Our automation workshop equips the control laboratories of tablet plants. They assay the active ingredient tablet by tablet, and today a chemist does this by hand: crush, dissolve, dilute three times, add colour reagents, read the colour against a reference. We need an automated wet-chemistry analyzer that takes a load of dry tablets or capsules and works through them unattended. It should leave a chart trace and a printed result for each.

We will build 25 a year. Our own fitters repair them on site, so worn parts must come out without dismantling the whole machine.

The laboratory supplies three instruments, each with its own mains cord:

- a double-beam spectrophotometer with two flow cells and its own sipper pump, 590 x 440 x 360 mm, 30 kg, which may stand on the recorder
- a chart recorder, 650 x 480 x 245 mm, 18 kg
- a teleprinter on its own floor stand

The room is at 15 to 30 °C, and spilt reagent is normal. Staff reach in to load glassware, so moving parts must be harmless to hands. After a power cut or a stop, nothing may restart by itself.

| Need | Target or limit |
|---|---|
| Samples | dry tablets and capsules up to 16 mm long |
| Samples in one load | at least 25 |
| Rate | at least 18 an hour |
| Solvent for each sample | at least 40 ml |
| Chemistry | three dilutions, four reagents |
| Reagent dose | up to 4 ml, in steps of 1.5 ml or less |
| Glassware | rimmed test tubes 16 x 100 mm |
| Reagent bottles | 250 ml, 62 mm square |
| Force of a descending part on a hand | 150 N at most |
| Force of a needle on an obstruction | 8 N at most, then stop |
| Supply, without the instruments | 115 V, 300 W |
| Floor space with teleprinter and cords | 3.2 x 1.4 m |
| Height | 2.1 m |
| Mass without teleprinter | 300 kg |

## Design

**Why the work is spread round a ring**

Eighteen samples an hour is 200 s each, and I plan for 180 s. If a dispenser stroke takes 4 s, three dilutions of up to eight strokes and four reagents of up to four add up to 160 s. Dissolving and rinsing come on top. A single needle on a gantry, doing everything in turn, therefore fails. I spread the operations over several stations, which all work at once on different samples.

A straight conveyor at 30 mm pitch needs 0.9 m for 29 samples and as much again to run out. A turntable of 800 mm brings them back to where they started, so I choose that, with 40 stations 9° apart. Twenty-nine carry a rack of four tubes: stock, dilution, reference and assay. Every transfer stays within one rack. The dry sample waits in a pocket at the rim.

**Stepping 9° without a servo**

A servo on the table would have to hold position against every touch. A Geneva drive locks itself. The motor turns a pin wheel at 15 rpm, the four-slot wheel moves 90° in 1 s, and a 12 to 120 tooth chain makes that 9°. One degree of play at the Geneva wheel is 0.1° at the table, or 0.57 mm at the outer tubes. A 1.5 mm needle in a 14.2 mm tube has 6.3 mm round it.

The loaded table is about 19 kg at a mean radius of 0.28 m, so 1.5 kg m². Peak acceleration is 5.4 x 1.57² / 10 = 1.3 rad/s², which takes 2 N m; with seal drag I allow 3. That is 0.3 N m at the Geneva wheel and, at its steepest ratio of 2.4, 0.7 N m at the motor. The gearmotor gives 10. It is oversized here because the lifts need it, and one spare then serves all three drives.

The hub runs on two 6010 bearings on a hollow post, which also carries the leads up to the head. The table plate is aluminium and the pocket ring acetal. Bolted rigidly, the ring would dish the plate as it warms, so its spacers slide 1.6 mm either way in radial slots. At a radius of 382 mm and a difference of 87 millionths per kelvin, that covers 48 K.

**Eleven arms, one lift**

Eleven separate lifts would mean eleven motors and moving joints above the glassware. Instead the whole head drops 100 mm. Raised, the needle tips clear the tube rims by 14 mm; lowered, they stop 14 mm above the tube's inner bottom. The sipper's thicker stem ends 9 mm higher. About 2 ml in a tube, and 3 ml under the sipper, are therefore out of reach, which I accept.

A screw would push down with the motor's full force. A 50 mm crank under an open yoke can only lift: the yoke lies on the follower, and the head sinks by its own weight. I estimate 13 kg, so 130 N can rest on a hand. The blow as the head lands, at up to 79 mm/s, comes on top and must be worked out before release; if the two together pass 150 N, the head must sink more slowly. Lifting takes 130 x 0.05 = 6.5 N m of the motor's 10. Half a turn takes 2 s, and a brake holds the crank when power goes.

A needle must not carry those 130 N. Each stem slides in its block against a spring of 0.5 mm wire with 24 coils, about 0.14 N/mm. Fitted with 16 mm of compression it presses 2.2 N; after the full 20 mm of yield, 5 N. A reed switch trips at 4 mm. At the lift's peak of 79 mm/s the remaining 16 mm last 0.2 s, and the lift must reverse within that.

**Doses by counting**

A stepper and screw would give any volume, but needs a controlled axis for each of ten pumps. I use a crank of 20 mm throw and count turns. The ring between an 8 mm bore and a 5 mm rod, over 40 mm, is 1.2 ml. One to four strokes give up to 4.9 ml. Outlet valves open at 1 bar, only 3 N on the plunger; I allow 50 N with seal friction, and the motor gives 1.5 / 0.02 = 75 N.

Before it stalls, a pump motor can reach 3 N m. A finger under a descending plunger's cap would then feel 3 / 0.02 = 150 N in mid-stroke and more near the bottom. A lower current limit alone wouldn't do, because the force still climbs there. Each plunger therefore runs in a clear acrylic tube, which leaves 2.5 mm round the cap; even when raised, the cap's full width reaches 10 mm into it. The two tubes of a module are cemented to a plate on its top. The fitters press stop and take out two screws to lift this guard off and change a barrel.

For transfers, a stroke draws sample into a 3 ml holding line, so it never reaches the syringe, and diluent flushes it out again. At eight strokes, 9.8 ml, for each sample, one 250 ml bottle of diluent would last 25 samples and leave almost nothing for flushing. A tee on the module's front therefore draws from two bottles, which drain together, and 500 - 29 x 9.8 = 216 ml remain for flushing, about 7 ml a sample. Valve blocks are PTFE, and plungers and rods 316 stainless. The pumps stand on a bridge over the rear half of the table, two to a module. A module comes off with three screws once its lines and plugs are free.

**Breaking up the tablet**

The sample drops through a 20 mm hole onto the gutter's rim. The table slides it to an opening, and a 23 mm bore chute at 35° leads it into the cup. It slides as long as friction stays below 0.70.

A 23 mm cutter at up to 15,000 rpm works in 50 ml of solvent; the cup holds 74 ml below its collar. The shaft spans 294 mm between bearings. At 8 mm diameter its first critical speed would be about 10,700 rpm, inside the range. At 14 mm it is 18,700 rpm. The lift is a copy of the head's.

**Making 25 a year**

Cases are laser-cut and folded steel or aluminium, which needs no tools of their own. Shafts, glands and nozzles are turned; acetal arms and the plywood bench top are routed. Only the racks, 725 a year, earn an injection mould, and they get 1° of draft. The PVC gutter is thermoformed in one piece, because a seam under 116 tubes would leak; that asks for 3° of draft and 8 mm bends at its floor.

**Wiring, assembly, service**

Mains stays in the console, with earthed metalwork. Everything else runs on 24 V and, but for the fan, through a contactor that holds itself in; stop or a power cut drops it. Boards sit near their motors, linked by three buses. Thin liquid lines hang in loops from the bridge to a mast on the head.

Pedestals and bench top come first, then the bridge and tested pump modules. The console is built from the post outward: chassis, hub, indexer, chain, head lift, hood, gutter, table, head. The homogenizer follows. Racks lift out by a finger hole, and six hatches open the cases. If it only stood on the bench, the vacuum pump's tall housing would tip to the left at about 5 N at its top, so three screws hold its feet to the bench top. They come out first when the homogenizer's hatch beside it has to open.

**Check**

| Target | Verdict |
|---|---|
| Samples to 16 mm | met in size, 20 mm at the narrowest hole; sliding to be tested |
| 25 in a load | met, 29 places, solvent for 26 with two full rinses, and diluent for 29 at the largest dilution |
| 18 an hour | 20 planned; to be tested |
| 40 ml solvent | met, 50 ml |
| Three dilutions, four reagents | met, three transfer modules and four reagent pumps |
| 4 ml in 1.5 ml steps | met, 4.9 ml in 1.2 ml steps |
| Tubes, bottles | met, 16.5 mm holes; bottles at 68 mm pitch |
| 150 N on a hand | head about 130 N at rest by estimate, to be weighed, and its blow still open; homogenizer at most 4.5 / 0.05 = 90 N at rest, or its lift backs off; pump plungers out of reach in their guards |
| 8 N at a needle, then stop | 5 N by calculation; reversal to be tested |
| 115 V, 300 W | at the supply's limit 10 A x 24 V = 240 W, so it must reach 80 %; to be tested. Spindle and vacuum pump together can take 9.8 A, which leaves 0.2 A for all else, so their timing must be settled |
| 3.2 x 1.4 m | met, 2.84 x 1.24 m |
| 2.1 m high | met, 1.86 m with plungers up |
| 300 kg | about 270 kg by estimate; the first machine must go on the scales |
| No restart by itself | met in the circuit; to be tested |
| 15 to 30 °C | met for the pocket ring, 48 K against 15; heat in the cases has to be measured |
| Chart trace and printed result | leads run from the photometer to both; the link has to be tried |
| Spilt reagent | the gutter drains to a carboy; a spill test must show that none reaches the mains supply below |
| Repair on site | pump modules and spindle come out singly; the way to the hub bearings, under head, table and gutter, is still to be planned |

Weak spots:

- The table runs 1 mm above the gutter's rim. A hard lean closes that gap, and tablet dust may collect in it. How far the table dips under a hand needs a sum before release.
- The index drive backs off at 1.5 N m; a step takes 0.7. A hand that stops the table in mid-step then feels 1.5 / 2.4 x 10 / 0.4 = 16 N from the drive at the rim, with the table's momentum on top, and more near the ends of a step; this is to be tested. The push passes 150 N only where the ratio is under 1.5 x 10 / 0.4 / 150 = 0.25, in the first and last millimetre at the rim; with a limit of 4.5 N m it would do so under 0.75. Whether drag from dried spills trips it has to be tested too.
- The knobs allow more than a tube holds. Twelve strokes nearly fill it, and the rest runs into the gutter. The sequencer must refuse such settings, which isn't in the model yet.
- If both rinses take 50 ml, 29 samples need 4.35 l and the solvent jug holds 4; 26 samples fit.
- The homogenizer's sleeve and head pass through resonances within the speed range. I estimate 0.4 mm of swing in a 1.5 mm gap, to be tested.

design.py (build123d, millimetres) builds the pieces and their assembly, and ends with product, the parts list, where each made piece names the folder of its shop programs. Part 1 of 6:

FILE: design.py
"""Automated materials analyzer: bench, console with turntable and probe head
homogenizer, pump bridge, recorder and teleprinter that take its readings."""

from functools import cache
from math import acos, atan2, cos, degrees, hypot, pi, radians, sin, sqrt, tan

from build123d import *


UP, DOWN, FRONT, REAR, LEFT, RIGHT = (0, 0, 1), (0, 0, -1), (0, -1, 0), (0, 1, 0), (-1, 0, 0), (1, 0, 0)
SKIN = 1.5  # covers of steel and aluminium; every bend has an inner radius of one thickness
PITCH = {3: 0.5, 4: 0.7, 5: 0.8, 6: 1, 8: 1.25}
CLEAR = {3: 3.4, 3.5: 4, 4: 4.5, 4.8: 5.5, 5: 5.5, 6: 6.6, 8: 9}
PILOT = {3.5: 2.7, 4.8: 3.7}  # for self-tapping screws
CLOSE = {6: 6.2}  # for screws that also locate
LEAD_IN = 0.5
EDGE_BREAK, LONG_EDGE, WIDE_HOLE = 0.3, 6.5, 50  # brushed onto the panels that hands meet, which are too large to tumble
DOWEL_D, DOWEL_L, DOWEL_SEAT, DOWEL_GRIP, DOWEL_PLAY = 4, 16, 10, 0.03, 0.03

# Bench
BENCH_Z, BENCH_T, BENCH_W, BENCH_D, BENCH_X, BENCH_Y = 640, 40, 2050, 850, 115, -5
PED_W, PED_D, PED_H, PED_T, PED_RETURN, PED_LIP = 362, 790, 530, 1.2, 16, 25
PED_SPREAD, PED_Y, PED_Z = 646, -33, BENCH_Z - BENCH_T - PED_H
PED_XS = (BENCH_X - PED_SPREAD, BENCH_X + PED_SPREAD)
PED_SCREWS = [(x, y) for x in (-130, 130) for y in (-330, 340)]
PED_BACK_SCREWS = [(x, z) for x in (9 - PED_W / 2, PED_W / 2 - 9) for z in (60, PED_H - 60)]
TRIM_W, TRIM_T = 11, 2
FOOT_RAIL, FOOT_X, FOOT_YS = 25, 130, (-180, 350)
CABLE_WAY, HOSE_WAY = 30, 16  # holes for harness and hoses

# Console
CONSOLE_W, CONSOLE_D, DECK_Z, DECK_LIP = 810, 830, 885, 10
PLINTH_H, PLINTH_T, RAIL_W, RAIL_H, RAIL_L, RAIL_THREAD = 37, 2, 16, 35, 200, 11
FLOOR_Z = BENCH_Z + PLINTH_H
WALL_H, WALL_FLANGE = DECK_Z - SKIN - FLOOR_Z, 22
BEZEL_W, BEZEL_H, BEZEL_T, BEZEL_RAIL = 175, 197, 8, 12
FACE_Y = -CONSOLE_D / 2
WALL_Y, BACK_Y = FACE_Y + BEZEL_T, CONSOLE_D / 2 - 2 * SKIN
PANEL_W, PANEL_H, PANEL_T = 168, 186, 2
PANEL_X, PANEL_Z = (CONSOLE_W - BEZEL_W) / 2, FLOOR_Z + BEZEL_H / 2
PANEL_SCREWS = [(x, y) for x in (-79.5, 79.5) for y in (-70, 70)]
ROW_TOP, ROW_MID, ROW_LOW = 61, 9, -48
BUTTON_HOLE, ROCKER_HOLE, POT_HOLE, SWITCH_HOLE, LAMP_HOLE = 19, (17, 30), 9.7, 6.2, 5.2
PROGRAM_BUTTONS = [(-56, ROW_TOP), (56, ROW_TOP), (-56, ROW_MID), (0, ROW_MID), (56, ROW_MID)]
PROGRAM_KNOBS, PROGRAM_LAMP, LAMP_RING_R, STEP_LAMPS = [(-36, ROW_LOW), (36, ROW_LOW)], (57, -77), 12, 6
POWER_BUTTONS, POWER_DIAL, POWER_ROCKER, POWER_TOGGLE = [(-51, ROW_LOW), (-20, ROW_LOW)], (35, ROW_LOW), (-31, 55), (35, 55)
MIXER_BUTTONS = [(x, y) for y in (ROW_TOP, ROW_MID) for x in (-38, 38)]
MIXER_KNOBS = [(-38, ROW_LOW), (38, ROW_LOW)]
KNOB_SCALE, DIAL_SCALE, PUMP_SCALE = (18, 22, 11, 270), (20, 28, 21, 300), (14, 17, 4, 150)  # radii, ticks, sweep
HOOD_SCREWS = [(x, y) for x in (-391, 391) for y in (-300, 300)]
PLINTH_SCREW_XS, PLINTH_SCREW_Z, MIXER_PLINTH_SCREW = (-388, 26, 388), -11, (-56, -17)
WELL_R = 347  # opening in the deck
FAN_AT, FAN_HOLES, FAN_D = (70, 30), 71.5, 76  # on the back wall
MAINS_AT, FUSE_AT, SIGNAL_AT = (-60, -50), (-120, -50), (60, -50)
SUPPLY_AT, SUPPLY_SIZE, SUPPLY_EAR = (-290, 190), (120, 200, 100), 110
CONTACTOR_AT, CONTACTOR_EAR = (-130, 330), 30
CARD_FRAMES = [(300, -110), (300, 40)]
HARNESS_AT, LINK_AT = (220, -170), (-330, -150)
FLOOR_EARTH_AT, WALL_EARTH_AT, PANEL_EARTH_AT = (-60, 350), (-10, -50), (66, 5)
HATCH_W, HATCH_H, HATCH_LAP = 240, 186, 14  # service covers
HATCH_SCREWS = [(side * (HATCH_W - HATCH_LAP) / 2, y) for side in (-1, 1) for y in (-60, 60)]
SIDE_HATCH_YS, BACK_HATCH_XS, MIXER_HATCH_YS = (-262, -18), (-265, 265), (-270, -25)

# Boards
BOARD_W, BOARD_H, BOARD_T = 120, 76, 1.6
BOARD_SCREWS = [(x, y) for x in (5 - BOARD_W / 2, BOARD_W / 2 - 5) for y in (5 - BOARD_H / 2, BOARD_H / 2 - 5)]
SOCKET_XS, SOCKET_Y, PLUG_H = (-39, -13, 13, 39, 0), 27, 8  # two rows of keyed headers
FRAME_T, CARD_Z, CARD_FOOT = 3, 62, [(-45, -20), (45, -20)]

# Turntable drive, laid out along the console's diagonal
DRIVE_TURN, CHASSIS_T = 45, 8
CHASSIS_Z = FLOOR_Z + CHASSIS_T
RAIL_US, CHASSIS_SCREW_V = (-70, 70, 290), 80
CHAIN_PITCH, ROLLER, TEETH_SMALL, TEETH_BIG, SPAN_LINKS, SPROCKET_T = 9.525, 6.35, 12, 120, 30, 5  # ISO 606 06B
PITCH_R = {n: CHAIN_PITCH / 2 / sin(pi / n) for n in (TEETH_SMALL, TEETH_BIG)}
GENEVA_U = hypot(SPAN_LINKS * CHAIN_PITCH, PITCH_R[TEETH_BIG] - PITCH_R[TEETH_SMALL])
PIN_R, PIN_D, PIN_PLAY, LOCK_R, LOCK_PLAY = 50, 8, 0.4, 38, 0.15
GENEVA_C = PIN_R * sqrt(2)
INDEX_U = GENEVA_U + GENEVA_C
SHAFT_D, SHAFT_FLAT, BUSH_D, MOTOR_SHAFT_L = 12, 5, 16, 32
KEY, KEY_L, KEY_TOP, KEYWAY_TOP = 4, 14, 7.5, 7.8  # DIN 6885
SHOE_D, SHOE_THROW, SHOE_LINKS = 50, 12, 8  # the tensioner bears on the chain so many links from the small sprocket
SPACERS, SPACER_H = [(340, -75), (340, 75), (455, -50), (455, 50)], 65
SPROCKET_Z = CHASSIS_Z + 8
HUB_Z = SPROCKET_Z + SPROCKET_T
PIN_WHEEL_Z, GENEVA_Z, INDEXER_Z = CHASSIS_Z + 29, CHASSIS_Z + 36, CHASSIS_Z + SPACER_H
BEARING_BORE, BEARING_D, BEARING_W, BEARING_GAP = 50, 80, 16, 16  # 6010
HUB_SCREW_R, POST_FOOT_R, POST_TOP_R, POST_H = 47.5, 21.5, 18, 78
HOME_R, SIGHT_R, CELL_L = 162, 45, 35

# Turntable
STATIONS, TABLE_R, TABLE_T, TRAY_T = 40, 400, 5, 2
TABLE_Z = DECK_Z + TRAY_T + 1
STEP = 360 / STATIONS
RACK_Z, RACK_H, RACK_WALL, RACK_IN, RACK_OUT = TABLE_Z + TABLE_T, 20, 2, 190, 338
TUBE_RS, TUBE_HOLE, SLEEVE_D = (205, 275, 300, 325), 16.5, 21.4  # for rimmed test tubes 16 x 100
DILUTION, REFERENCE, ASSAY, STOCK = TUBE_RS
RACK_R = (DILUTION + STOCK) / 2
FINGER_R, FINGER_D = 240, 22
RACK_ANGLES = [STEP * k for k in range(-10, 19)]
RING_IN, POCKET_R, POCKET = 340, 370, (42, 46)
POCKET_DEPTH, RING_SCREW_R, DROP_D, FUNNEL_H = 10, 382, 20, 9  # for tablets and capsules to 16 long
RING_SPACER_D, RING_SPACER_L, RING_SLIDE, RING_WEB, RING_RECESS_W = 6, 2.5, 3, 2.2, 9
DROP_ANGLE = -72  # the station at which a pocket empties into the chute
DROP_X, DROP_Y = polar(POCKET_R, DROP_ANGLE - 90)
CHUTE_D, CHUTE_WALL, CHUTE_SLOPE, CHUTE_STEP = 25, 1, 35, 1  # each length lies a step lower than the one before
TRAY_IN, TRAY_OUT, TRAY_DEPTH, TRAY_LIP, TRAY_DRAFT = 180, 342, 80, 70, 3
TRAY_BENDS, TRAY_DRAIN_AT, TRAY_HOSE_AT = (2, 8, 8, 2), (-315, -20), (-368, -20)
INNER_IN, INNER_OUT, INNER_H = 120, 156, 32
PILLAR_R, PILLARS, PILLAR_D, TABLE_SPACER = 138, 6, 20, 25
PEG_R, PEG_ANGLE, PEG_D, PEG_H = 172, -81, 16, 64

# Crank lift, used for the head and for the homogenizer; z = 0 on its base
THROW, AXLE_Z, LIFT_T, LIFT_R = 50, 90, 12, 100
LIFT = 2 * THROW
ROD_D, ROD_X, ROD_H = 16, 76, 185
BALL_BUSH_D, BALL_BUSH_L, BALL_BUSH_GRIP = 24, 30, 0.025  # KH1630; its drawn cup is pressed into a light metal bore
YOKE_Y, YOKE_T, YOKE_H, YOKE_Z = -30, 10, 185, 105
YOKE_SCREW_XS, YOKE_DOWEL_XS, BLOCK_SCREW_ZS, BLOCK = (-45, 0, 45), (-28, 28), (12, 58), (30, 45, 70)
BRACKET_T, BRACKET_SCREW_X, SENSOR_OFF = 10, 38, 42
CRANK_Y, CRANK_T = -12, 15
FOLLOWER_D, STUD_D, STUD_SHANK, STUD_L = 16, 6, 8, 16  # KR16
MOTOR_PILOT, MOTOR_HOLES = 24, 49.5  # gearhead of 60 square
LIFT_FEET = [(x, y) for x in (-60, 60) for y in (-38, 55)]
HEAD_LIFT_Z = CHASSIS_Z + POST_H + LIFT_T

# Head
HEAD_Z, HEAD_T, COLUMN_R = HEAD_LIFT_Z + YOKE_Z + YOKE_H, 20, 108
SHROUD_H, SHROUD_LAP, SHROUD_SCREWS = 170, 10, (67.5, 112.5)
GROOVE_DEPTH, TONGUE_W, TONGUE_IN, TONGUE_H, ARM_SCREW_R = 4, 10, 82, 44, 95
ARM_Z, ARM_H, ARM_R, ARM_TIP_W, ARM_ROOT_R, ARM_ROOT_W = HEAD_Z + HEAD_T - GROOVE_DEPTH, 84, 385, 35, 120, 15
ARM_SLOT, ARM_SLOT_W = (175, 358), 14.2
SIGHT_SLOT, SIGHT_SLOT_Z, SIGHT_SLOT_W = (225, 345), 17, 7
CLAMP_Z, CLAMP_T = ARM_Z + TONGUE_H - GROOVE_DEPTH, 12
MAST_AT, MAST_D, MAST_H, MAST_SEAT = (28, 45), 22, 265, 10
PROBE_ARMS, PLAIN_ARMS = (-45, -27, -9), (DROP_ANGLE, 18, 27, 36, 54, 90, 144, 162)
# A rack passes the arms from left to right. The homogenate fills its stock tube. Transfer 1 dilutes that into the inner tube, which gets reagent 1;
# transfer 3 dilutes this into the assay tube, which gets reagent 2. Transfer 2 dilutes the stock into the reference tube, which gets reagents 3 and 4.
#. Probes and nozzles are clamped along their slots where this one method needs them
FILLER, SAMPLERS = (DROP_ANGLE, STOCK), list(zip(PROBE_ARMS, (STOCK, STOCK, DILUTION)))
TRANSFERS, REAGENTS = list(zip(PROBE_ARMS, (DILUTION, REFERENCE, ASSAY))), [(-27, DILUTION), (18, ASSAY), (18, REFERENCE), (27, REFERENCE)]
SPARES, BLANK, SIPPER = [(18, DILUTION), (27, DILUTION), (36, STOCK), (144, REFERENCE), (162, REFERENCE)], (36, REFERENCE), (54, ASSAY)
PROBES, NOZZLES = [*SAMPLERS, BLANK, SIPPER], [*TRANSFERS, *REAGENTS, *SPARES]
HOLDER_L, HOLDER_W, HOLDER_FOOT, THUMB_X = 62, 14, 2, 22
STEM_D, STEM_BORE, STEM_FOOT, NEEDLE_D, NEEDLE_BORE, LINE_D = 4, 1.6, -24, 1.5, 0.9, 3.2
STEM_L, SHORT_STEM_L, SIPPER_L, NEEDLE_L, TIP_Z = 150, 120, 284, 146, -152
COLLAR_Z, COLLAR_H, MAGNET_H, YIELD, SPRING_TOP = 20, 5, 3, 20, 77
REED_X, REED_Z, REED_D, REED_L, SWITCH_WAY = -9, 12, 4, 20, (-45, 35)
SPRING_WIRE, SPRING_D, SPRING_COILS, SPRING_FREE = 0.5, 6, 24, 65
MAGNET_TOP = COLLAR_Z + COLLAR_H + MAGNET_H
SPRING_FITTED = SPRING_TOP - MAGNET_TOP

# Bridge
SHELF_X, SHELF_W, SHELF_Y, SHELF_D, SHELF_Z, SHELF_H, SHELF_T, SHELF_END_T = -90, 1260, 155, 290, 1400, 53, 2, 3
POST_XS, POST_Y, POST_W, POST_D, POST_WALL = (-648, 472), 185, 80, 150, 2
POST_L, CAP_T, POST_BOLT_Y = SHELF_Z - SHELF_T - BENCH_Z, 8, 45
MODULES, MODULE_PITCH, MODULE_X, MODULE_Y = 5, 136, -636, 90
MODULE_XS = [MODULE_X + k * MODULE_PITCH for k in range(MODULES)]
PUMP_W, PUMP_D, PUMP_H, PUMP_FLANGE = 134, 200, 296, 22
CHEEK_T, CHEEK_D, CHEEK_H, CHEEK_SCREW_YS = 15, 210, 307, (40, 170)
CHEEK_XS = (MODULE_X - (MODULE_PITCH + CHEEK_T) / 2, MODULE_XS[-1] + (MODULE_PITCH + CHEEK_T) / 2)
RACEWAY_X0, RACEWAY_X1, RACEWAY_H, RACEWAY_SCREW_X = CHEEK_XS[1] + CHEEK_T / 2 + 0.5, SHELF_X + SHELF_W / 2 - 3, 36, 220
BRACE_FOOT, BRACE_KNEE, BRACE_END = (95, 121), (145, 75), 12  # the side wall keeps behind the frame and the bus cables
PUMP_FEET, PUMP_WAY, HARNESS_WAY = [(50, 13), (50, PUMP_D - 13), (54, sum(BRACE_FOOT) / 2)], (45, 55), (80, 18)
BOTTLE_Y, BOTTLE, BOTTLE_H, DARK_BOTTLES = 52, 62, 110, (1, 3, 4, 6)

# Dispensers; z = 0 on the shelf, y = 0 on the module's face
PUMP_XS, PUMP_Y = (-MODULE_PITCH / 4, MODULE_PITCH / 4), 100
PUMP_KNOB_Z, PUMP_SWITCH_Z, PUMP_SWITCH_X, INLET_AT, TOP_SCREW_Y = 243, 204, 13, (52, 147), 13
PUMP_THROW, PUMP_AXLE_Z, PUMP_FRAME_Y, PUMP_BOARD_Z = 20, 210, 130, 122
PUMP_PILOT, PUMP_MOTOR_HOLES, PUMP_SENSOR_R, PUMP_CRANK_Y, PUMP_LEAD_Z = 12, 31, 24, 106, 176
VALVE_Z, VALVE_D, VALVE_H, PORT_Z, PORT_ANGLE, PASSAGE_R = PUMP_H - SKIN - FRAME_T, 44, 30, -8, 35, 4
NECK_D, NECK_H, BARREL_Z, BARREL_D, BARREL_L = 22, 11.2, 11.5, 24, 56
BARREL_BORE, PUMP_ROD_D = 8, 5  # the ring between them gives 1.2 ml a stroke
PLUNGER_Z, PLUNGER_L, PLUNGER_STUD, PUMP_ROD_Z, PUMP_ROD_L = VALVE_Z + BARREL_Z + 1, 61, 8, 198, 112
ROD_END_D, ROD_END_L, ROD_CONE = 4, 6, 2  # the thin end passes the seal without touching it
ROD_PIN_D, ROD_PIN_Z = 1.5, 3  # ISO 8752
GUARD_D, GUARD_BORE, GUARD_L, GUARD_T, GUARD_SCREWS = 40, 34, 125, 5, [(0, -40), (0, 40)]  # the raised cap still fills the tube's mouth

# Homogenizer
MIXER_W, MIXER_BACK, MIXER_DECK_Z, RAMP = 177, 185, 920, (-265, -200)
MIXER_X = -CONSOLE_W / 2 - 8 - MIXER_W / 2
MIXER_SCREWS, MIXER_TAB = [(x, y) for x in (-78, 78) for y in (-350, 160)], 80
TONGUE = [(0, -170), (85, -70), (85, -20), (0, -20)]  # reaches over the pockets of the table
SPINDLE_X, SPINDLE_Y, MIXER_LIFT_X, MIXER_LIFT_Y = -490, DROP_Y, -482, 45
MIXER_LIFT_Z, MIXER_CARD_YS, MIXER_WAY_Y, MIXER_RAIL_Y = FLOOR_Z + LIFT_T, (-290, -215), -266, 60
SAMPLE_PUMP_AT, SOLVENT_PUMP_AT, UNIT_EAR, BARB_Z, BARB_X, BRANCH_TIP = (-42, -170), (42, -170), 26, 58, 10, (0, -35, 36)
COVER_D, COVER_H, COVER_SCREW_X = 200, 93, 78
CAP_PLATE_Z, CAP_PLATE_T = MIXER_LIFT_Z + YOKE_Z + YOKE_H, 10
DOWEL_SLOT_L, DOWEL_SLOT_DEPTH = 6, 7
LIFT_POST_D, LIFT_POST_SCREW, WIPER_HOLE = 28, 9, 34
MIXER_HEAD_W, MIXER_HEAD_D, MIXER_HEAD_H, MIXER_HEAD_Y, MIXER_HEAD_Z, MIXER_BASE_T = 130, 300, 175, -20, 1163, 8
MIXER_BASE_Z, MIXER_COVER_SCREW_Y, COVER_TOP_SCREW_Y = MIXER_HEAD_Z + 2, 110, 40
HOUSING_Z, HOUSING_D, HOUSING_H, HOUSING_SCREW_R = MIXER_BASE_Z + MIXER_BASE_T, 52, 42, 34
SPINDLE_BEARING_ZS, SPINDLE_TOP, HOUSING_FOOT, SLEEVE_TOP = (-15, 5), 25, -35, -19  # from the housing's shoulder
SLEEVE_OD, SLEEVE_BORE, SLEEVE_L, SLEEVE_PILOT, SPINDLE_D, SPINDLE_BODY, SPINDLE_L = 25, 19, 297, 24.5, 8, 14, 345
RACE_D, RACE_W = 22, 7  # 608 bearings, and a lip seal of the same size
CUP_PLATE, CUP_PLATE_T, CUP_COLLAR_D, CUP_COLLAR_H, INLET_Z = 76, 3, 64, 43, 24
CUP_D, CUP_BORE, CUP_FLOOR, CUP_RIM, CUP_NIPPLE, THROAT = 60, 56, 10, 50, 10, 28  # from the drain valve's top; it takes 50 ml
CUP_Z, COLLAR_FOOT = FLOOR_Z + BARB_Z, MIXER_DECK_Z + CUP_PLATE_T
HOSE_D, DRAIN_D, HOSE_AT, SAMPLE_WAY, SIDE_WAY = 6, 11, (-545, 165), (-500, 165), (-82, 897)
SENSOR_AT, SENSOR_BAR, SENSOR_Y, SENSOR_Z, SENSOR_POST_H, VENT_AT = 61, (72, 20, 28), -DROP_Y, 936, 38, (-66, -5)
SENSOR_PORT, SENSOR_DROP = 12, 6  # the lead's hole above the bracket

# Vacuum housing, waste bottle and instruments
DARK_X, DARK_W, DARK_D, DARK_H, DARK_T, DARK_BASE_H = -661, 132, 200, 478, 5, 32
GAUGE_X, GAUGE_Z, GAUGE_SCREW_Z, DARK_HOSE_Y, DARK_HOSE_Z = 33, 315, 50, 40, 440
DARK_FOOT, DARK_TAB, DARK_SCREWS = 22, 22, [(DARK_X + 4 + x, y) for x, y in ((-45, -110), (45, -110), (-45, 110))]  # the bridge post leaves room for one at the rear
JUG_AT, OUTLET_AT, WASTE_AT = (-770, 180), (-35, 530), (PED_XS[1], 200)
RECORDER_AT, RECORDER_H, PHOTOMETER_AT = (820, -408, BENCH_Z), 244, (809, -275)
PRINTER_AT, PRINTER_TURN = (1572, -494), -15


# ---- Sketches and features that many pieces share

BASE = (Align.CENTER, Align.CENTER, Align.MIN)


def at(x=0, y=0, z=0, turn=0):
    return Location((x, y, z), (0, 0, turn))


def facing(point, way, x=None):
    """A place at point whose z axis looks along way."""
    return Plane(point, x or (REAR if abs(way[0]) > 0.999 or way[0] and way[2] else RIGHT if way[0] == 0 else UP), way).location


def circle_of(r, count, start=0):
    return [polar(r, start + k * 360 / count) for k in range(count)]


def square_of(side):
    return [(x, y) for x in (-side / 2, side / 2) for y in (-side / 2, side / 2)]


def level(points, z):
    return [(x, y, z) for x, y in points]


def block(x, y, z, mode=Mode.ADD):
    """A box between two x, two y and two z."""
    with Locations((x[0], y[0], z[0])):
        Box(x[1] - x[0], y[1] - y[0], z[1] - z[0], align=Align.MIN, mode=mode)


def bosses(d, points, height, way=UP, mode=Mode.ADD):
    with Locations(*[facing(p, way) for p in points]):
        Cylinder(d / 2, height, align=BASE, mode=mode)


def drilled(d, points, depth, way=DOWN):
    bosses(d, points, depth, way, Mode.SUBTRACT)


def tapped(d, points, depth, way=DOWN, pitch=None):
    """Blind threads, with the core hole two pitches deeper."""
    pitch = pitch or PITCH[d]
    drilled(d, points, depth, way)
    drilled(d - pitch, points, depth + 2 * pitch, way)


def lead_in(d, points, way=DOWN, size=LEAD_IN):
    """Chamfers the mouths of holes."""
    with Locations(*[facing(p, way) for p in points]):
        Cone(d / 2 + size, d / 2 - 0.1, size + 0.1, align=BASE, mode=Mode.SUBTRACT)


def dowel_holes(fit, points, depth, way=DOWN):
    drilled(DOWEL_D + fit, points, depth, way)
    lead_in(DOWEL_D, points, way)


def groove(d, outer, z, width):
    """A seal's groove about the z axis, between two diameters."""
    revolve(outline([(r, z + h) for r, h in ((d / 2, -width / 2), (outer / 2, -width / 2), (outer / 2, width / 2), (d / 2, width / 2))], Plane.XZ), mode=Mode.SUBTRACT)


def holes(d, points):
    with Locations(*points):
        Circle(d / 2, mode=Mode.SUBTRACT)


def windows(w, h, r, points):
    with Locations(*points):
        RectangleRounded(w, h, r, mode=Mode.SUBTRACT)


def outline(points, plane=Plane.XY):
    """A polygon; a third number rounds that corner."""
    with BuildSketch(plane) as sketch:
        Polygon(*[p[:2] for p in points], align=None)
        for p in points:
            if len(p) > 2:
                fillet(sketch.vertices().sort_by_distance(p[:2])[0], p[2])
    return sketch.sketch


def cutout(w, h, r, point, plane):
    with BuildSketch(plane) as sketch:
        with Locations(point):
            RectangleRounded(w, h, r)
    return sketch.sketch


def folded(points, t, plane=Plane.XY, bends=None):
    """The section of a folded sheet that lies to the left of the line through the points; bends: the inner radii, if they aren't t."""
    line = [Vector(p) for p in points]
    ways = [(b - a).normalized() for a, b in zip(line, line[1:])]
    lefts = [Vector(-w.Y, w.X) for w in ways]
    other = [p + (m + n) * (t / (1 + m.dot(n))) for p, m, n in zip(line, [lefts[0], *lefts], [*lefts, lefts[-1]])]
    radii = [(r + t, r) if a.cross(b).Z > 0 else (r, r + t) for a, b, r in zip(ways, ways[1:], bends or [t] * len(ways))]
    sides = [[(p.X, p.Y, *([radii[k - 1][i]] if 0 < k < len(line) - 1 else [])) for k, p in enumerate(side)] for i, side in enumerate((line, other))]
    return outline(sides[0] + sides[1][::-1], plane)


def pan(w, d, t, front=0, rear=0, left=0, right=0):
    """A sheet of w x d on z = 0, with walls of those heights folded up and open corners."""
    x = (-w / 2 + 2 * t * bool(left), w / 2 - 2 * t * bool(right))
    y = (-d / 2 + 2 * t * bool(front), d / 2 - 2 * t * bool(rear))
    block(x, y, (0, t))
    walls = ((front, (x[1], -d / 2), FRONT, LEFT, x), (rear, (x[0], d / 2), REAR, RIGHT, x), (left, (-w / 2, y[0]), LEFT, REAR, y), (right, (w / 2, y[1]), RIGHT, FRONT, y))
    for height, corner, out, run, span in walls:
        if height:
            extrude(folded([(-3 * t, 0), (0, 0), (0, height)], t, Plane(corner, out, run)), span[1] - span[0], dir=run)


def break_edges(part, size, covered=()):
    """Chamfers the cut edges and wide holes of a sheet or tube on both faces, and on round their corners and bends, but for the covered ones."""
    def square(edge):
        normals = [face.normal_at(edge @ 0.5) for face, edges in borders if edge in edges]
        return abs(normals[0].dot(normals[-1])) < 0.5
    if size:
        borders = [(face, set(face.edges())) for face in part.faces()]
        lines = [edge for edge in part.edges().filter_by(GeomType.LINE) if edge.length > LONG_EDGE]
        rings = [edge for edge in part.edges().filter_by(GeomType.CIRCLE) if 2 * edge.radius > WIDE_HOLE]
        chamfer([edge for edge in lines + rings if square(edge) and edge not in covered], size)


def stepped(z, outside, inside=(), edge=0.5):
    """Half the section of a turned piece from z upward. Steps are (diameter, up to z); outer corners and both mouths are chamfered."""
    def steps(rows):
        tops = [z, *(top for _, top in rows)]
        return [Vector(d / 2, h) for (d, top), low in zip(rows, tops) for h in (low, top)]
    top = outside[-1][1]
    ring = steps(outside) + steps(inside or [(0, top)])[::-1]
    points = []
    for k, p in enumerate(ring):
        a, b = ring[k - 1] - p, ring[(k + 1) % len(ring)] - p
        cut = min(edge, a.length / 3, b.length / 3)
        if cut and p.X > 0 and b.cross(a).Z > 0 and (k < 2 * len(outside) or p.Y in (z, top)):
            points += [p + a.normalized() * cut, p + b.normalized() * cut]
        else:
            points.append(p)
    return outline([(p.X, p.Y) for p in points], Plane.XZ)


def ticks(centre, scale):
    """The engraved strokes of a dial, each from its inner to its outer end."""
    r0, r1, count, sweep = scale
    angles = [90 + sweep * (k / (count - 1) - 0.5) for k in range(count)]
    return [[(centre[0] + polar(r, a)[0], centre[1] + polar(r, a)[1]) for r in (r0, r1)] for a in angles]


def engraved(strokes, plane):
    with BuildSketch(plane) as sketch:
        for (x0, y0), (x1, y1) in strokes:
            with Locations(at((x0 + x1) / 2, (y0 + y1) / 2, 0, degrees(atan2(y1 - y0, x1 - x0)))):
                Rectangle(hypot(x1 - x0, y1 - y0), 0.3)
    return sketch.sketch


def tube(d, bore, length):
    with BuildPart() as part:
        Cylinder(d / 2, length, align=BASE)
        drilled(bore, [(0, 0, length)], length)
    return part.part


def box_tube(w, h, wall, length):
    with BuildPart() as part:
        with BuildSketch():
            RectangleRounded(w, h, 2 * wall)
            RectangleRounded(w - 2 * wall, h - 2 * wall, wall, mode=Mode.SUBTRACT)
        extrude(amount=length / 2, both=True)
    return part.part


def plate(w, h, t, r=1, edge=0):
    with BuildPart() as part:
        with BuildSketch():
            RectangleRounded(w, h, r)
        extrude(amount=t)
        break_edges(part, edge)
    return part.part


# ---- Bench

def diagonal(u, v=0):
    """A point of the turntable drive, in the console's x and y."""
    return tuple(a + b for a, b in zip(polar(u, DRIVE_TURN), polar(v, DRIVE_TURN + 90)))


RAIL_SCREWS = (-CHASSIS_SCREW_V, CHASSIS_SCREW_V)
CONSOLE_BOLTS, MIXER_BOLTS = [diagonal(RAIL_US[1], v) for v in RAIL_SCREWS], [(MIXER_X, MIXER_RAIL_Y + v) for v in RAIL_SCREWS]  # keep the chute in line with the cup's port
DRAIN_AT = (SPINDLE_X, SPINDLE_Y)
POST_BOLTS = [(x, POST_Y + y) for x in POST_XS for y in (-POST_BOLT_Y, POST_BOLT_Y)]
BENCH_SCREWS = [(px + x, PED_Y + y) for px in PED_XS for x, y in PED_SCREWS]
BENCH_WAYS = [HARNESS_AT, (POST_XS[1], POST_Y), DRAIN_AT]


def make_bench_top():
    with BuildPart() as part:
        with BuildSketch():
            with Locations((BENCH_X, BENCH_Y)):
                RectangleRounded(BENCH_W, BENCH_D, 2)
            holes(CLEAR[8], POST_BOLTS)
            holes(CLEAR[6], CONSOLE_BOLTS + MIXER_BOLTS)
            holes(CABLE_WAY, BENCH_WAYS)
            holes(HOSE_WAY, [TRAY_HOSE_AT])
        extrude(amount=BENCH_T)
        drilled(3.4, level(BENCH_SCREWS, 0), 28, UP)
        drilled(3.4, level(DARK_SCREWS, BENCH_T), 28)
    return part.part


def make_pedestal_side(edge=EDGE_BREAK):
    with BuildPart() as part:
        pan(PED_D, PED_H, PED_T, left=PED_RETURN, right=PED_RETURN)
        drilled(PILOT[3.5], [(PED_D / 2, z - PED_H / 2, x + PED_W / 2) for x, z in PED_BACK_SCREWS[:2]], PED_T, LEFT)
        break_edges(part, edge)
    return part.part


def make_pedestal_floor():
    with BuildPart() as part:
        pan(PED_W - 2 * PED_T, PED_D - 4 * PED_T, PED_T, *[PED_LIP] * 4)
    return part.part


def make_pedestal_top():
    """Lies upside down under the bench top; its window clears the bolts of the left bridge post."""
    with BuildPart() as part:
        pan(PED_W - 2 * PED_T, PED_D - 4 * PED_T, PED_T, *[PED_LIP] * 4)
        drilled(CLEAR[4.8], level(PED_SCREWS + [(PED_XS[0] - x, y - PED_Y) for x, y in MIXER_BOLTS], 0), PED_T, UP)
        for d, (x, y) in ((CABLE_WAY, DRAIN_AT), (HOSE_WAY + 4, TRAY_HOSE_AT)):
            drilled(d, [(PED_XS[0] - x, y - PED_Y, 0)], PED_T, UP)
        extrude(cutout(44, 130, 10, (PED_XS[0] - POST_XS[0], POST_Y - PED_Y), Plane.XY), PED_T, mode=Mode.SUBTRACT)
    return part.part


def make_pedestal_front(edge=EDGE_BREAK):
    return plate(PED_W - 4 * PED_T - 1, PED_H - 5, PED_T, edge=edge)


def make_pedestal_back(edge=EDGE_BREAK):
    """The waste carboy is lifted out through its opening."""
    with BuildPart() as part:
        with BuildSketch():
            RectangleRounded(PED_W - 4, PED_H - 4, 2)
            holes(CLEAR[3.5], [(x, z - PED_H / 2) for x, z in PED_BACK_SCREWS])
            windows(260, 440, 20, [(0, 0)])
        extrude(amount=PED_T)
        break_edges(part, edge)
    return part.part


def make_pedestal_trim(edge=EDGE_BREAK):
    return plate(TRIM_W, PED_H - 5, TRIM_T, 0.5, edge=edge)


def make_foot_rail(edge=EDGE_BREAK):
    """Both side walls of the pedestal stand on its ends."""
    with BuildPart() as part:
        add(box_tube(FOOT_RAIL, FOOT_RAIL, 3, PED_W))
        drilled(8, [(0, -FOOT_RAIL / 2, z) for z in (-FOOT_X, FOOT_X)], FOOT_RAIL, REAR)
        break_edges(part, edge)
    return part.part


# ---- Console case

CHASSIS_SCREWS = [(u, v) for u in RAIL_US for v in RAIL_SCREWS]
TABLE_SENSORS = [(HOME_R, 0), (INDEX_U, SIGHT_R)]
SUPPLY_SCREWS = [(SUPPLY_AT[0] + x, SUPPLY_AT[1] + y) for x in (-40, 40) for y in (-SUPPLY_EAR, SUPPLY_EAR)]
CONTACTOR_SCREWS = [(CONTACTOR_AT[0] + x, CONTACTOR_AT[1]) for x in (-CONTACTOR_EAR, CONTACTOR_EAR)]
CARD_SCREWS = [(cx + x, cy + y) for cx, cy in CARD_FRAMES for x, y in CARD_FOOT]
MIXER_CARD_SCREWS = [(x, cy + y) for cy in MIXER_CARD_YS for x, y in CARD_FOOT]
LINK_Z = -20  # the lead to the homogenizer crosses inside the plinths


def make_console_plinth(edge=EDGE_BREAK):
    """Its top is the console's floor, on z = 0; the walls hang down."""
    with BuildPart() as part:
        with BuildPart(mode=Mode.PRIVATE) as tray:
            pan(CONSOLE_W - 4 * SKIN, 2 * BACK_Y, PLINTH_T, *[PLINTH_H] * 4)
        add(tray.part, rotation=(0, 180, 0))
        drilled(70, [(0, 0, 0)], PLINTH_T)
        drilled(CABLE_WAY, level([HARNESS_AT, LINK_AT], 0), PLINTH_T)
        drilled(HOSE_WAY, level([TRAY_HOSE_AT, *[diagonal(*p) for p in TABLE_SENSORS]], 0), PLINTH_T)
        drilled(CLEAR[5], level([diagonal(*p) for p in CHASSIS_SCREWS], 0), PLINTH_T)
        drilled(CLEAR[3.5], level(HOOD_SCREWS, 0), PLINTH_T)
        drilled(PILOT[4.8], level(SUPPLY_SCREWS + CONTACTOR_SCREWS + CARD_SCREWS, 0), PLINTH_T)
        drilled(CLEAR[4], [(*FLOOR_EARTH_AT, 0)], PLINTH_T)
        drilled(HOSE_WAY, [(-CONSOLE_W / 2, LINK_AT[1], LINK_Z)], 10, RIGHT)
        drilled(PILOT[3.5], [(x, -BACK_Y, PLINTH_SCREW_Z) for x in PLINTH_SCREW_XS], PLINTH_T, REAR)
        break_edges(part, edge)
    return part.part


def make_chassis_rail():
    with BuildPart() as part:
        Box(RAIL_W, RAIL_H, RAIL_L)
        for side, inward in ((1, FRONT), (-1, REAR)):
            tapped(5, [(0, side * RAIL_H / 2, z) for z in RAIL_SCREWS], RAIL_THREAD, inward)
    return part.part


def make_hatch(edge=EDGE_BREAK):
    with BuildPart() as part:
        add(plate(HATCH_W, HATCH_H, SKIN, 4))
        drilled(CLEAR[3.5], level(HATCH_SCREWS, 0), SKIN, UP)
        for k in range(-2, 3):
            extrude(cutout(120, 6, 2, (0, 12 * k), Plane.XY), SKIN, mode=Mode.SUBTRACT)
        break_edges(part, edge)
    return part.part


def hatch_openings(centres, plane=Plane.XY):
    with BuildSketch(plane) as sketch:
        with Locations(*centres):
            RectangleRounded(HATCH_W - 2 * HATCH_LAP, HATCH_H - 2 * HATCH_LAP, 8)
            with Locations(*HATCH_SCREWS):
                Circle(PILOT[3.5] / 2)
    return sketch.sketch


def make_deck(edge=EDGE_BREAK):
    """Its face is on z = 0, with the lips rising."""
    with BuildPart() as part:
        pan(CONSOLE_W, CONSOLE_D, SKIN, *[DECK_LIP] * 4)
        drilled(2 * WELL_R, [(0, 0, 0)], SKIN, UP)
        drilled(DROP_D + 2, [(-DROP_X, DROP_Y, 0)], SKIN, UP)
        break_edges(part, edge)
    return part.part


SIDE_Y = (WALL_Y + BACK_Y) / 2


def chute_level(x, step=0):
    """The height of the chute's axis, which runs down to the left from under the deck's drop hole."""
    return DECK_Z - SKIN - (DROP_X - x) * tan(radians(CHUTE_SLOPE)) - step * CHUTE_STEP


def console_side(openings, edge):
    with BuildPart() as part:
        pan(BACK_Y - WALL_Y, WALL_H, SKIN, front=WALL_FLANGE, rear=WALL_FLANGE)
        extrude(openings, SKIN, mode=Mode.SUBTRACT)
        inset = CONSOLE_W / 2 - SKIN + HOOD_SCREWS[0][0]
        drilled(PILOT[3.5], [(y - SIDE_Y, -WALL_H / 2, inset) for _, y in HOOD_SCREWS[:2]], SKIN, REAR)
        drilled(PILOT[3.5], [(y - SIDE_Y, WALL_H / 2, inset) for _, y in HOOD_SCREWS[:2]], SKIN, FRONT)
        break_edges(part, edge)
    return part.part


def make_console_side(edge=EDGE_BREAK):
    return console_side(hatch_openings([(y - SIDE_Y, 0) for y in SIDE_HATCH_YS]), edge)


def make_console_left_side(edge=EDGE_BREAK):
    centre = (DROP_Y - SIDE_Y, chute_level(1.5 * SKIN - CONSOLE_W / 2) - WALL_Z)
    return console_side(cutout(CHUTE_D + 2, CHUTE_D + 9, CHUTE_D / 2, centre, Plane.XY), edge)  # for the chute


WALL_W = CONSOLE_W - 6 * SKIN
WALL_Z = FLOOR_Z + WALL_H / 2


def panel_opening(x, y, t):
    extrude(cutout(BEZEL_W - 2 * BEZEL_RAIL, BEZEL_H - 2 * BEZEL_RAIL, 2, (x, y), Plane.XY), t, mode=Mode.SUBTRACT)
    drilled(CLEAR[3], [(x + u, y + v, 0) for u, v in PANEL_SCREWS], t, UP)


def make_console_front():
    """A channel that nests between the flanges of the sides."""
    with BuildPart() as part:
        pan(WALL_W, WALL_H - 2 * SKIN, SKIN, front=WALL_FLANGE, rear=WALL_FLANGE)
        for x in (-PANEL_X, PANEL_X):
            panel_opening(x, PANEL_Z - WALL_Z, SKIN)
    return part.part


def make_console_back(edge=EDGE_BREAK):
    with BuildPart() as part:
        pan(WALL_W, WALL_H - 2 * SKIN, SKIN, front=WALL_FLANGE, rear=WALL_FLANGE)
        with BuildSketch():
            with Locations(*[(FAN_AT[0], FAN_AT[1] + 9 * k) for k in range(-3, 4)]):
                RectangleRounded(56, 6, 2)
        extrude(amount=SKIN, mode=Mode.SUBTRACT)
        extrude(hatch_openings([(x, 0) for x in BACK_HATCH_XS]), SKIN, mode=Mode.SUBTRACT)
        drilled(CLEAR[4], [(*WALL_EARTH_AT, 0), *[(FAN_AT[0] + x, FAN_AT[1] + y, 0) for x, y in square_of(FAN_HOLES)]], SKIN, UP)
        drilled(16.2, level([MAINS_AT, SIGNAL_AT, FUSE_AT], 0), SKIN, UP)
        break_edges(part, edge)
    return part.part


def make_console_fascia():
    with BuildPart() as part:
        pan(CONSOLE_W - 2 * BEZEL_W - 3, BEZEL_H, SKIN, *[BEZEL_T] * 4)
    return part.part


def make_bezel():
    with BuildPart() as part:
        with BuildSketch():
            RectangleRounded(BEZEL_W, BEZEL_H, 1)
            windows(BEZEL_W - 2 * BEZEL_RAIL, BEZEL_H - 2 * BEZEL_RAIL, 1, [(0, 0)])
        extrude(amount=BEZEL_T)
        tapped(3, level(PANEL_SCREWS, 0), 5.2, UP)
    return part.part


PROGRAM_TICKS = [s for p in PROGRAM_KNOBS for s in ticks(p, KNOB_SCALE)]
LAMPS = [*[(x, ROW_TOP + y) for x, y in circle_of(LAMP_RING_R, STEP_LAMPS, 90)], PROGRAM_LAMP]
POWER_TICKS = ticks(POWER_DIAL, DIAL_SCALE)
MIXER_TICKS = [s for p in MIXER_KNOBS for s in ticks(p, KNOB_SCALE)]


def control_panel(buttons, knobs, strokes, others=(), rocker=None):
    with BuildPart() as part:
        with BuildSketch():
            RectangleRounded(PANEL_W, PANEL_H, 2)
            holes(CLEAR[3], PANEL_SCREWS)
            windows(BUTTON_HOLE, BUTTON_HOLE, 0.5, buttons)
            holes(POT_HOLE, knobs)
            for d, point in others:
                holes(d, [point])
            if rocker:
                windows(*ROCKER_HOLE, 0.5, [rocker])
        extrude(amount=PANEL_T)
        extrude(engraved(strokes, Plane.XY.offset(PANEL_T)), -0.3, mode=Mode.SUBTRACT)
    return part.part


def make_program_panel():
    return control_panel(PROGRAM_BUTTONS, PROGRAM_KNOBS, PROGRAM_TICKS, [(LAMP_HOLE, p) for p in LAMPS])


def make_power_panel():
    return control_panel(POWER_BUTTONS, [POWER_DIAL], POWER_TICKS, [(SWITCH_HOLE, POWER_TOGGLE)], POWER_ROCKER)


def make_mixer_panel():
    return control_panel(MIXER_BUTTONS, MIXER_KNOBS, MIXER_TICKS)


def board_window(y, z):
    """The opening behind a board's solder side, with four threads for its corners."""
    w, h, ear = BOARD_W / 2 - 2, BOARD_H / 2 - 2, 7
    corners = [(w - ear, -h), (w - ear, ear - h), (w, ear - h), (w, h - ear), (w - ear, h - ear), (w - ear, h)]
    ring = corners + [(-u, -v) for u, v in corners]
    extrude(outline([(u, z + v, 1.5) for u, v in ring], Plane.XZ.offset(-y)), FRAME_T, dir=REAR, mode=Mode.SUBTRACT)
    drilled(3, [(u, y, z + v) for u, v in BOARD_SCREWS], FRAME_T, REAR)


def make_card_frame():
    with BuildPart() as part:
        extrude(folded([(-30, 0), (FRAME_T, 0), (FRAME_T, CARD_Z + BOARD_H / 2 + 5)], FRAME_T, Plane.YZ), BOARD_W / 2 + 5, both=True)
        board_window(0, CARD_Z)
        drilled(CLEAR[4.8], level(CARD_FOOT, 0), FRAME_T, UP)
    return part.part


def make_board():
    with BuildPart() as part:
        with BuildSketch():
            Rectangle(BOARD_W, BOARD_H)
            holes(3.2, BOARD_SCREWS)
        extrude(amount=BOARD_T)
    return part.part


def make_relay_board():
    return make_board()


def make_sequencer_board():
    return make_board()


# ---- Turntable drive

POST_FOOT_SCREWS, POST_TOP_SCREWS = circle_of(POST_FOOT_R, 4, 45), circle_of(POST_TOP_R, 4, 45)
POST_FOOT_DOWELS, POST_TOP_DOWELS = circle_of(POST_FOOT_R, 2), circle_of(POST_TOP_R, 2)  # they clock the head to the table
HUB_SCREWS, PILLAR_SPOTS = circle_of(HUB_SCREW_R, 6, 30), circle_of(PILLAR_R, PILLARS, 30)
POST_SHOULDER = HUB_Z - CHASSIS_Z
BEARING_STACK = 2 * BEARING_W + BEARING_GAP


def slack_span():
    """The last roller on each sprocket, and the one between them that the tensioner presses inward."""
    leave, meet = Vector(polar(PITCH_R[TEETH_BIG], 57)), Vector(GENEVA_U, 0) + Vector(polar(PITCH_R[TEETH_SMALL], 60))
    long, short, gap = (SPAN_LINKS - 1 - SHOE_LINKS) * CHAIN_PITCH, SHOE_LINKS * CHAIN_PITCH, meet - leave
    bend = degrees(acos((long ** 2 + gap.length ** 2 - short ** 2) / (2 * long * gap.length)))
    return leave, leave + gap.normalized().rotate(Axis.Z, -bend) * long, meet


SHOE_TURN = -28
SHOE_AT = tuple(slack_span()[1] + Vector(-SHOE_THROW, (SHOE_D + ROLLER) / 2 + 0.05).rotate(Axis.Z, SHOE_TURN))[:2]


def make_chassis():
    with BuildPart() as part:
        with BuildSketch():
            add(outline([(-100, -100, 20), (400, -100, 20), (470, -62, 10), (470, 62, 10), (400, 100, 20), (-100, 100, 20)]))
            holes(30.2, [(0, 0)])
            holes(BUSH_D, [(GENEVA_U, 0)])
            holes(CLEAR[6], POST_FOOT_SCREWS)
            holes(CLEAR[5], CHASSIS_SCREWS)
            holes(5, SPACERS)
            holes(6, [SHOE_AT])
            holes(8, TABLE_SENSORS)
        extrude(amount=CHASSIS_T)
        dowel_holes(DOWEL_PLAY, level(POST_FOOT_DOWELS, CHASSIS_T), CHASSIS_T)
        lead_in(BUSH_D, [(GENEVA_U, 0, CHASSIS_T)])
    return part.part


def make_centre_post():
    """Hollow, for the head lift's leads. The M50 x 1.5 above the bearing seat takes a KM10 nut."""
    with BuildPart() as part:
        seat_top = POST_SHOULDER + BEARING_STACK + 12
        revolve(stepped(-6, [(30, 0), (58, POST_SHOULDER), (BEARING_BORE, seat_top), (47, POST_H), (26, POST_H + 4)], [(20, POST_H + 4)]))
        tapped(6, level([diagonal(*p) for p in POST_FOOT_SCREWS], 0), 10, UP)
        tapped(5, level(POST_TOP_SCREWS, POST_H), 10)
        dowel_holes(-DOWEL_GRIP, level([diagonal(*p) for p in POST_FOOT_DOWELS], 0), DOWEL_SEAT, UP)
        dowel_holes(-DOWEL_GRIP, level(POST_TOP_DOWELS, POST_H), DOWEL_SEAT)
    return part.part


def make_hub():
    with BuildPart() as part:
        revolve(stepped(0, [(108, BEARING_STACK + 4)], [(BEARING_D - 0.01, BEARING_STACK), (73, BEARING_STACK + 4)]))
        tapped(5, level(HUB_SCREWS, 0), 13, UP)
    return part.part


def make_bearing_spacer():
    with BuildPart() as part:
        revolve(stepped(0, [(BEARING_D - 0.2, BEARING_GAP)], [(73, BEARING_GAP)]))
    return part.part


def sprocket_teeth(count):
    """Roller seats on the pitch circle, with straight flanks; the first seat lies on +x."""
    seat, flank, rise = ROLLER / 2 + 0.1, 60 - 90 / count, 1.8
    with BuildSketch() as sketch:
        with BuildLine():
            gaps = []
            for k in range(count):
                def point(radial, across):
                    return Vector(PITCH_R[count] + radial, across).rotate(Axis.Z, k * 360 / count)
                back, side = polar(seat, flank)
                out, wider = polar(rise + back, 90 - flank)
                gaps.append([point(out - back, -side - wider), point(-back, -side), point(-seat, 0), point(-back, side), point(out - back, side + wider)])
            for gap, following in zip(gaps, gaps[1:] + gaps[:1]):
                ThreePointArc(*gap[1:4])
                Polyline(gap[3], gap[4], following[0], following[1])
        make_face()
    return sketch.sketch


def make_table_sprocket():
    with BuildPart() as part:
        with BuildSketch():
            add(sprocket_teeth(TEETH_BIG))
            holes(73, [(0, 0)])
            holes(76, circle_of(106, PILLARS))
            holes(CLEAR[5], HUB_SCREWS)
            holes(CLOSE[6], PILLAR_SPOTS)
            holes(10, [(HOME_R, 0)])
        extrude(amount=SPROCKET_T)
    return part.part

def make_chain_shoe():
    """An eccentric; turned about its screw, it takes up the chain's slack."""
    with BuildPart() as part:
        with BuildSketch():
            with Locations((SHOE_THROW, 0)):
                Circle(SHOE_D / 2)
            holes(CLEAR[6], [(0, 0)])
        extrude(amount=SPROCKET_T)
    return part.part


PILLAR_L = TABLE_Z - HUB_Z


def make_pillar():
    with BuildPart() as part:
        Cylinder(PILLAR_D / 2, PILLAR_L, align=BASE)
        tapped(6, [(0, 0, 0)], 17, UP)
        tapped(6, [(0, 0, PILLAR_L)], 17)
    return part.part


def make_indexer_spacer():
    return tube(14, 6, SPACER_H)


def make_indexer_plate():
    with BuildPart() as part:
        with BuildSketch():
            add(outline([(305, -88, 12), (400, -88, 12), (468, -58, 10), (468, 58, 10), (400, 88, 12), (305, 88, 12)]))
            holes(BUSH_D, [(GENEVA_U, 0)])
            holes(MOTOR_PILOT + 0.3, [(INDEX_U, 0)])
            holes(CLEAR[5], SPACERS + [(INDEX_U + x, y) for x, y in square_of(MOTOR_HOLES)])
        extrude(amount=CHASSIS_T)
        lead_in(BUSH_D, [(GENEVA_U, 0, 0)], UP)
    return part.part


GENEVA_SHAFT_L, GENEVA_T, GENEVA_HUB, GENEVA_SET_Z = SPACER_H + 2 * CHASSIS_T - 2, 8, 26.8, 17
SMALL_SET_Z = 11  # the small sprocket's set screw, above the teeth's underside
GENEVA_FLATS = [z - (FLOOR_Z + 1) for z in (SPROCKET_Z + SMALL_SET_Z, GENEVA_Z + GENEVA_SET_Z)]


def make_geneva_shaft():
    with BuildPart() as part:
        revolve(stepped(0, [(SHAFT_D - 0.04, GENEVA_SHAFT_L)]))
        for z in GENEVA_FLATS:
            block((SHAFT_FLAT, SHAFT_D), (-SHAFT_D, SHAFT_D), (z - 4, z + 4), Mode.SUBTRACT)
    return part.part


def make_geneva_wheel():
    with BuildPart() as part:
        with BuildSketch():
            Circle(PIN_R + 0.2)
            holes(2 * (LOCK_R + LOCK_PLAY), circle_of(GENEVA_C, 4))
            with PolarLocations(GENEVA_C - PIN_R - 0.5 + 20, 4, 45):
                SlotCenterToCenter(40, PIN_D + PIN_PLAY, mode=Mode.SUBTRACT)
        extrude(amount=GENEVA_T)
        bosses(24, [(0, 0, 0)], GENEVA_HUB)
        drilled(SHAFT_D, [(0, 0, GENEVA_HUB)], GENEVA_HUB)
        drilled(5, [(12, 0, GENEVA_SET_Z)], 12, LEFT)
    return part.part


PIN_DISC_R, PIN_DISC_T, LOCK_T, PIN_WHEEL_H, PIN_SET_Z, KEYED_HUB_R = 58, 6, 10, 28, 22, 14
PIN_WHEEL_SEAT, PIN_WHEEL_CORE = INDEXER_Z + CHASSIS_T - MOTOR_SHAFT_L - PIN_WHEEL_Z, 9  # the shaft's end stops on this step


def keyed_bore(length, set_z, seat=0):
    """For a gearmotor's shaft, with a set screw over the key."""
    drilled(SHAFT_D, [(0, 0, length)], length - seat)
    block((0, KEYWAY_TOP), (-KEY / 2, KEY / 2), (0, length), Mode.SUBTRACT)
    drilled(5, [(KEYED_HUB_R, 0, set_z)], KEYED_HUB_R, LEFT)


def make_pin_wheel():
    """The disc carries the pin; the cam above it locks the Geneva wheel for three quarters of a turn."""
    with BuildPart() as part:
        bosses(2 * PIN_DISC_R, [(0, 0, 0)], PIN_DISC_T)
        with BuildSketch(Plane.XY.offset(PIN_DISC_T)):
            Circle(LOCK_R)
            holes(2 * (PIN_R + 2), [(GENEVA_C, 0)])
        extrude(amount=LOCK_T)
        bosses(2 * KEYED_HUB_R, [(0, 0, 0)], PIN_WHEEL_H)
        keyed_bore(PIN_WHEEL_H, PIN_SET_Z, PIN_WHEEL_SEAT)
        drilled(PIN_WHEEL_CORE, [(0, 0, 0)], PIN_WHEEL_H, UP)
        drilled(PIN_D - DOWEL_GRIP, [(PIN_R, 0, PIN_DISC_T), (0, SIGHT_R, PIN_DISC_T)], PIN_DISC_T)
        lead_in(SHAFT_D, [(0, 0, PIN_WHEEL_H)])
        lead_in(PIN_D, [(PIN_R, 0, PIN_DISC_T)])
    return part.part


# ---- Turntable

RING_ANGLES = [STEP * (k + 0.5) for k in range(0, STATIONS, 5)]
RING_SCREWS = [polar(RING_SCREW_R, angle) for angle in RING_ANGLES]
TABLE_PILLARS = [diagonal(*p) for p in PILLAR_SPOTS]
PEG_AT = polar(PEG_R, PEG_ANGLE - 90)
RING_SLOT_W, RING_RECESS_H = RING_SPACER_D + 0.2, TABLE_T - RING_WEB


def ring_slots(width, angles=RING_ANGLES):
    with BuildSketch() as sketch:
        with Locations(*[at(*polar(RING_SCREW_R, angle), 0, angle) for angle in angles]):
            SlotCenterToCenter(RING_SLIDE, width)
    return sketch.sketch


def make_table_plate(edge=EDGE_BREAK, slotted=True):
    """The pocket ring's spacers slide in radial slots, so that it stays centred and grows with the warmth without dishing the plate."""
    with BuildPart() as part:
        with BuildSketch():
            Circle(TABLE_R)
            holes(2 * INNER_IN, [(0, 0)])
            with PolarLocations(RACK_R, STATIONS):
                SlotCenterToCenter(STOCK - DILUTION, SLEEVE_D + 0.2, mode=Mode.SUBTRACT)
            holes(DROP_D + 1, circle_of(POCKET_R, STATIONS))
            holes(CLOSE[6], TABLE_PILLARS)
            holes(CLEAR[6], [PEG_AT])
        extrude(amount=TABLE_T)
        break_edges(part, edge)
        if slotted:
            extrude(ring_slots(RING_SLOT_W), TABLE_T, mode=Mode.SUBTRACT)
            extrude(ring_slots(RING_RECESS_W), RING_RECESS_H, mode=Mode.SUBTRACT)
    return part.part


def make_pocket_ring():
    """One open-bottomed pocket at each station. Its dry sample falls through the funnel onto the tray's rim, and the table slides it along to the chute."""
    with BuildPart() as part:
        add(tube(2 * TABLE_R, 2 * RING_IN, RACK_H))
        with BuildSketch(Plane.XY.offset(RACK_H)):
            with PolarLocations(POCKET_R, STATIONS):
                RectangleRounded(*POCKET, 5.5)
        extrude(amount=-POCKET_DEPTH, mode=Mode.SUBTRACT)
        floors = level(circle_of(POCKET_R, STATIONS), RACK_H - POCKET_DEPTH)
        drilled(DROP_D, floors, RACK_H)
        lead_in(DROP_D, floors, size=FUNNEL_H)
        tapped(4, level(RING_SCREWS, 0), 12.5, UP)
    return part.part


def make_inner_ring():
    with BuildPart() as part:
        add(tube(2 * INNER_OUT, 2 * INNER_IN, INNER_H))
        with Locations(*level(TABLE_PILLARS, INNER_H)):
            CounterBoreHole(4.3, 5.5, INNER_H - TABLE_SPACER + 0.1)
    return part.part


def make_peg():
    """Marks the first station."""
    with BuildPart() as part:
        revolve(stepped(0, [(PEG_D, PEG_H)]))
        tapped(6, [(0, 0, 0)], 13, UP)
    return part.part


RACK_DRAFT, SLEEVE_DROP = 1, 4


def rack_plan(inset, z):
    half = [(r, r * tan(radians(STEP / 2)) - 1 - inset) for r in (RACK_IN + inset, RACK_OUT - inset)]
    (r0, w0), (r1, w1) = half
    return outline([(r0 - RACK_R, -w0, 13 - inset), (r1 - RACK_R, -w1, 6 - inset), (r1 - RACK_R, w1, 6 - inset), (r0 - RACK_R, w0, 13 - inset)], Plane.XY.offset(z))


def rack_form(wall):
    lean = (RACK_H - wall) * tan(radians(RACK_DRAFT))
    return loft([rack_plan(wall, 0), rack_plan(wall + lean, RACK_H - wall)], ruled=True, mode=Mode.PRIVATE)


def make_rack():
    """A moulded wedge; its four sleeves hold the tubes and drop into a slot of the table. A finger lifts it by the hole in its top."""
    with BuildPart() as part:
        add(rack_form(0))
        add(rack_form(RACK_WALL), mode=Mode.SUBTRACT)
        length = RACK_H + SLEEVE_DROP
        lean = length * tan(radians(RACK_DRAFT))
        web = (RACK_OUT - RACK_R - 4, 0)
        loft([cutout(6, 13, 0.3, web, Plane.XY), cutout(6, 13 + 2 * lean, 0.3, web, Plane.XY.offset(RACK_H - 1))], ruled=True)
        with Locations(*[(r - RACK_R, 0, -SLEEVE_DROP) for r in TUBE_RS]):
            Cone(SLEEVE_D / 2 - lean, SLEEVE_D / 2, length - 1, align=BASE)
            Cone(TUBE_HOLE / 2 + 0.8 * lean, TUBE_HOLE / 2, length, align=BASE, mode=Mode.SUBTRACT)
        drilled(FINGER_D, [(FINGER_R - RACK_R, 0, RACK_H)], RACK_WALL)
    return part.part


def tray_line(edge):
    """The tray's wetted face from its inner lip to the rim's edge, as (radius, z); z = 0 is the deck."""
    lean, floor = tan(radians(TRAY_DRAFT)), TRAY_T - TRAY_DEPTH
    lip = floor + TRAY_LIP
    return [(TRAY_IN - 15, lip), (TRAY_IN, lip), (TRAY_IN + TRAY_LIP * lean, floor), (TRAY_OUT - TRAY_DEPTH * lean, floor), (TRAY_OUT, TRAY_T), (edge, TRAY_T)]


def make_drip_tray():
    """A gutter under all the tubes, which closes the deck's well and drains to the carboy. Its rim is the floor of the pockets."""
    with BuildPart() as part:
        revolve(folded(tray_line(TABLE_R)[::-1], TRAY_T, Plane.XZ, TRAY_BENDS))
        drilled(DROP_D + 2, [(DROP_X, DROP_Y, TRAY_T)], TRAY_T)
        drilled(8, [(*TRAY_DRAIN_AT, TRAY_T - TRAY_DEPTH)], TRAY_T)
    return part.part


CHUTE_RUN, CHUTE_END = cos(radians(CHUTE_SLOPE)), MIXER_X + MIXER_W / 2 + 1
SPOUT_XS = (MIXER_X + MIXER_W / 2 - SKIN, SPINDLE_X + CUP_BORE / 2 + 0.5)
CHUTE_L, SPOUT_L = (DROP_X - CHUTE_END) / CHUTE_RUN, (SPOUT_XS[0] - SPOUT_XS[1]) / CHUTE_RUN
CHUTE_MITRES, SPOUT_MITRES = (90 - CHUTE_SLOPE, -CHUTE_SLOPE), (-CHUTE_SLOPE, -CHUTE_SLOPE)


def mitred_tube(length, mitres):
    """Along z, with the ends' cuts leaning about y by those angles."""
    with BuildPart() as part:
        with Locations((0, 0, -CHUTE_D)):
            add(tube(CHUTE_D, CHUTE_D - 2 * CHUTE_WALL, length + 2 * CHUTE_D))
        for z, mitre, keep in zip((0, length), mitres, (Keep.TOP, Keep.BOTTOM)):
            split(bisect_by=Plane((0, 0, z), z_dir=(-tan(radians(mitre)), 0, 1)), keep=keep)
    return part.part


def make_chute():
    """Takes the sample from under the deck out through the console's left side."""
    return mitred_tube(CHUTE_L, CHUTE_MITRES)


def make_spout():
    """Carries on from the homogenizer's right side to the port in the collar's neck."""
    return mitred_tube(SPOUT_L, SPOUT_MITRES)


# ---- Crank lift

BRACKET_SCREWS = [(-BRACKET_SCREW_X, 0), (BRACKET_SCREW_X, 0)]
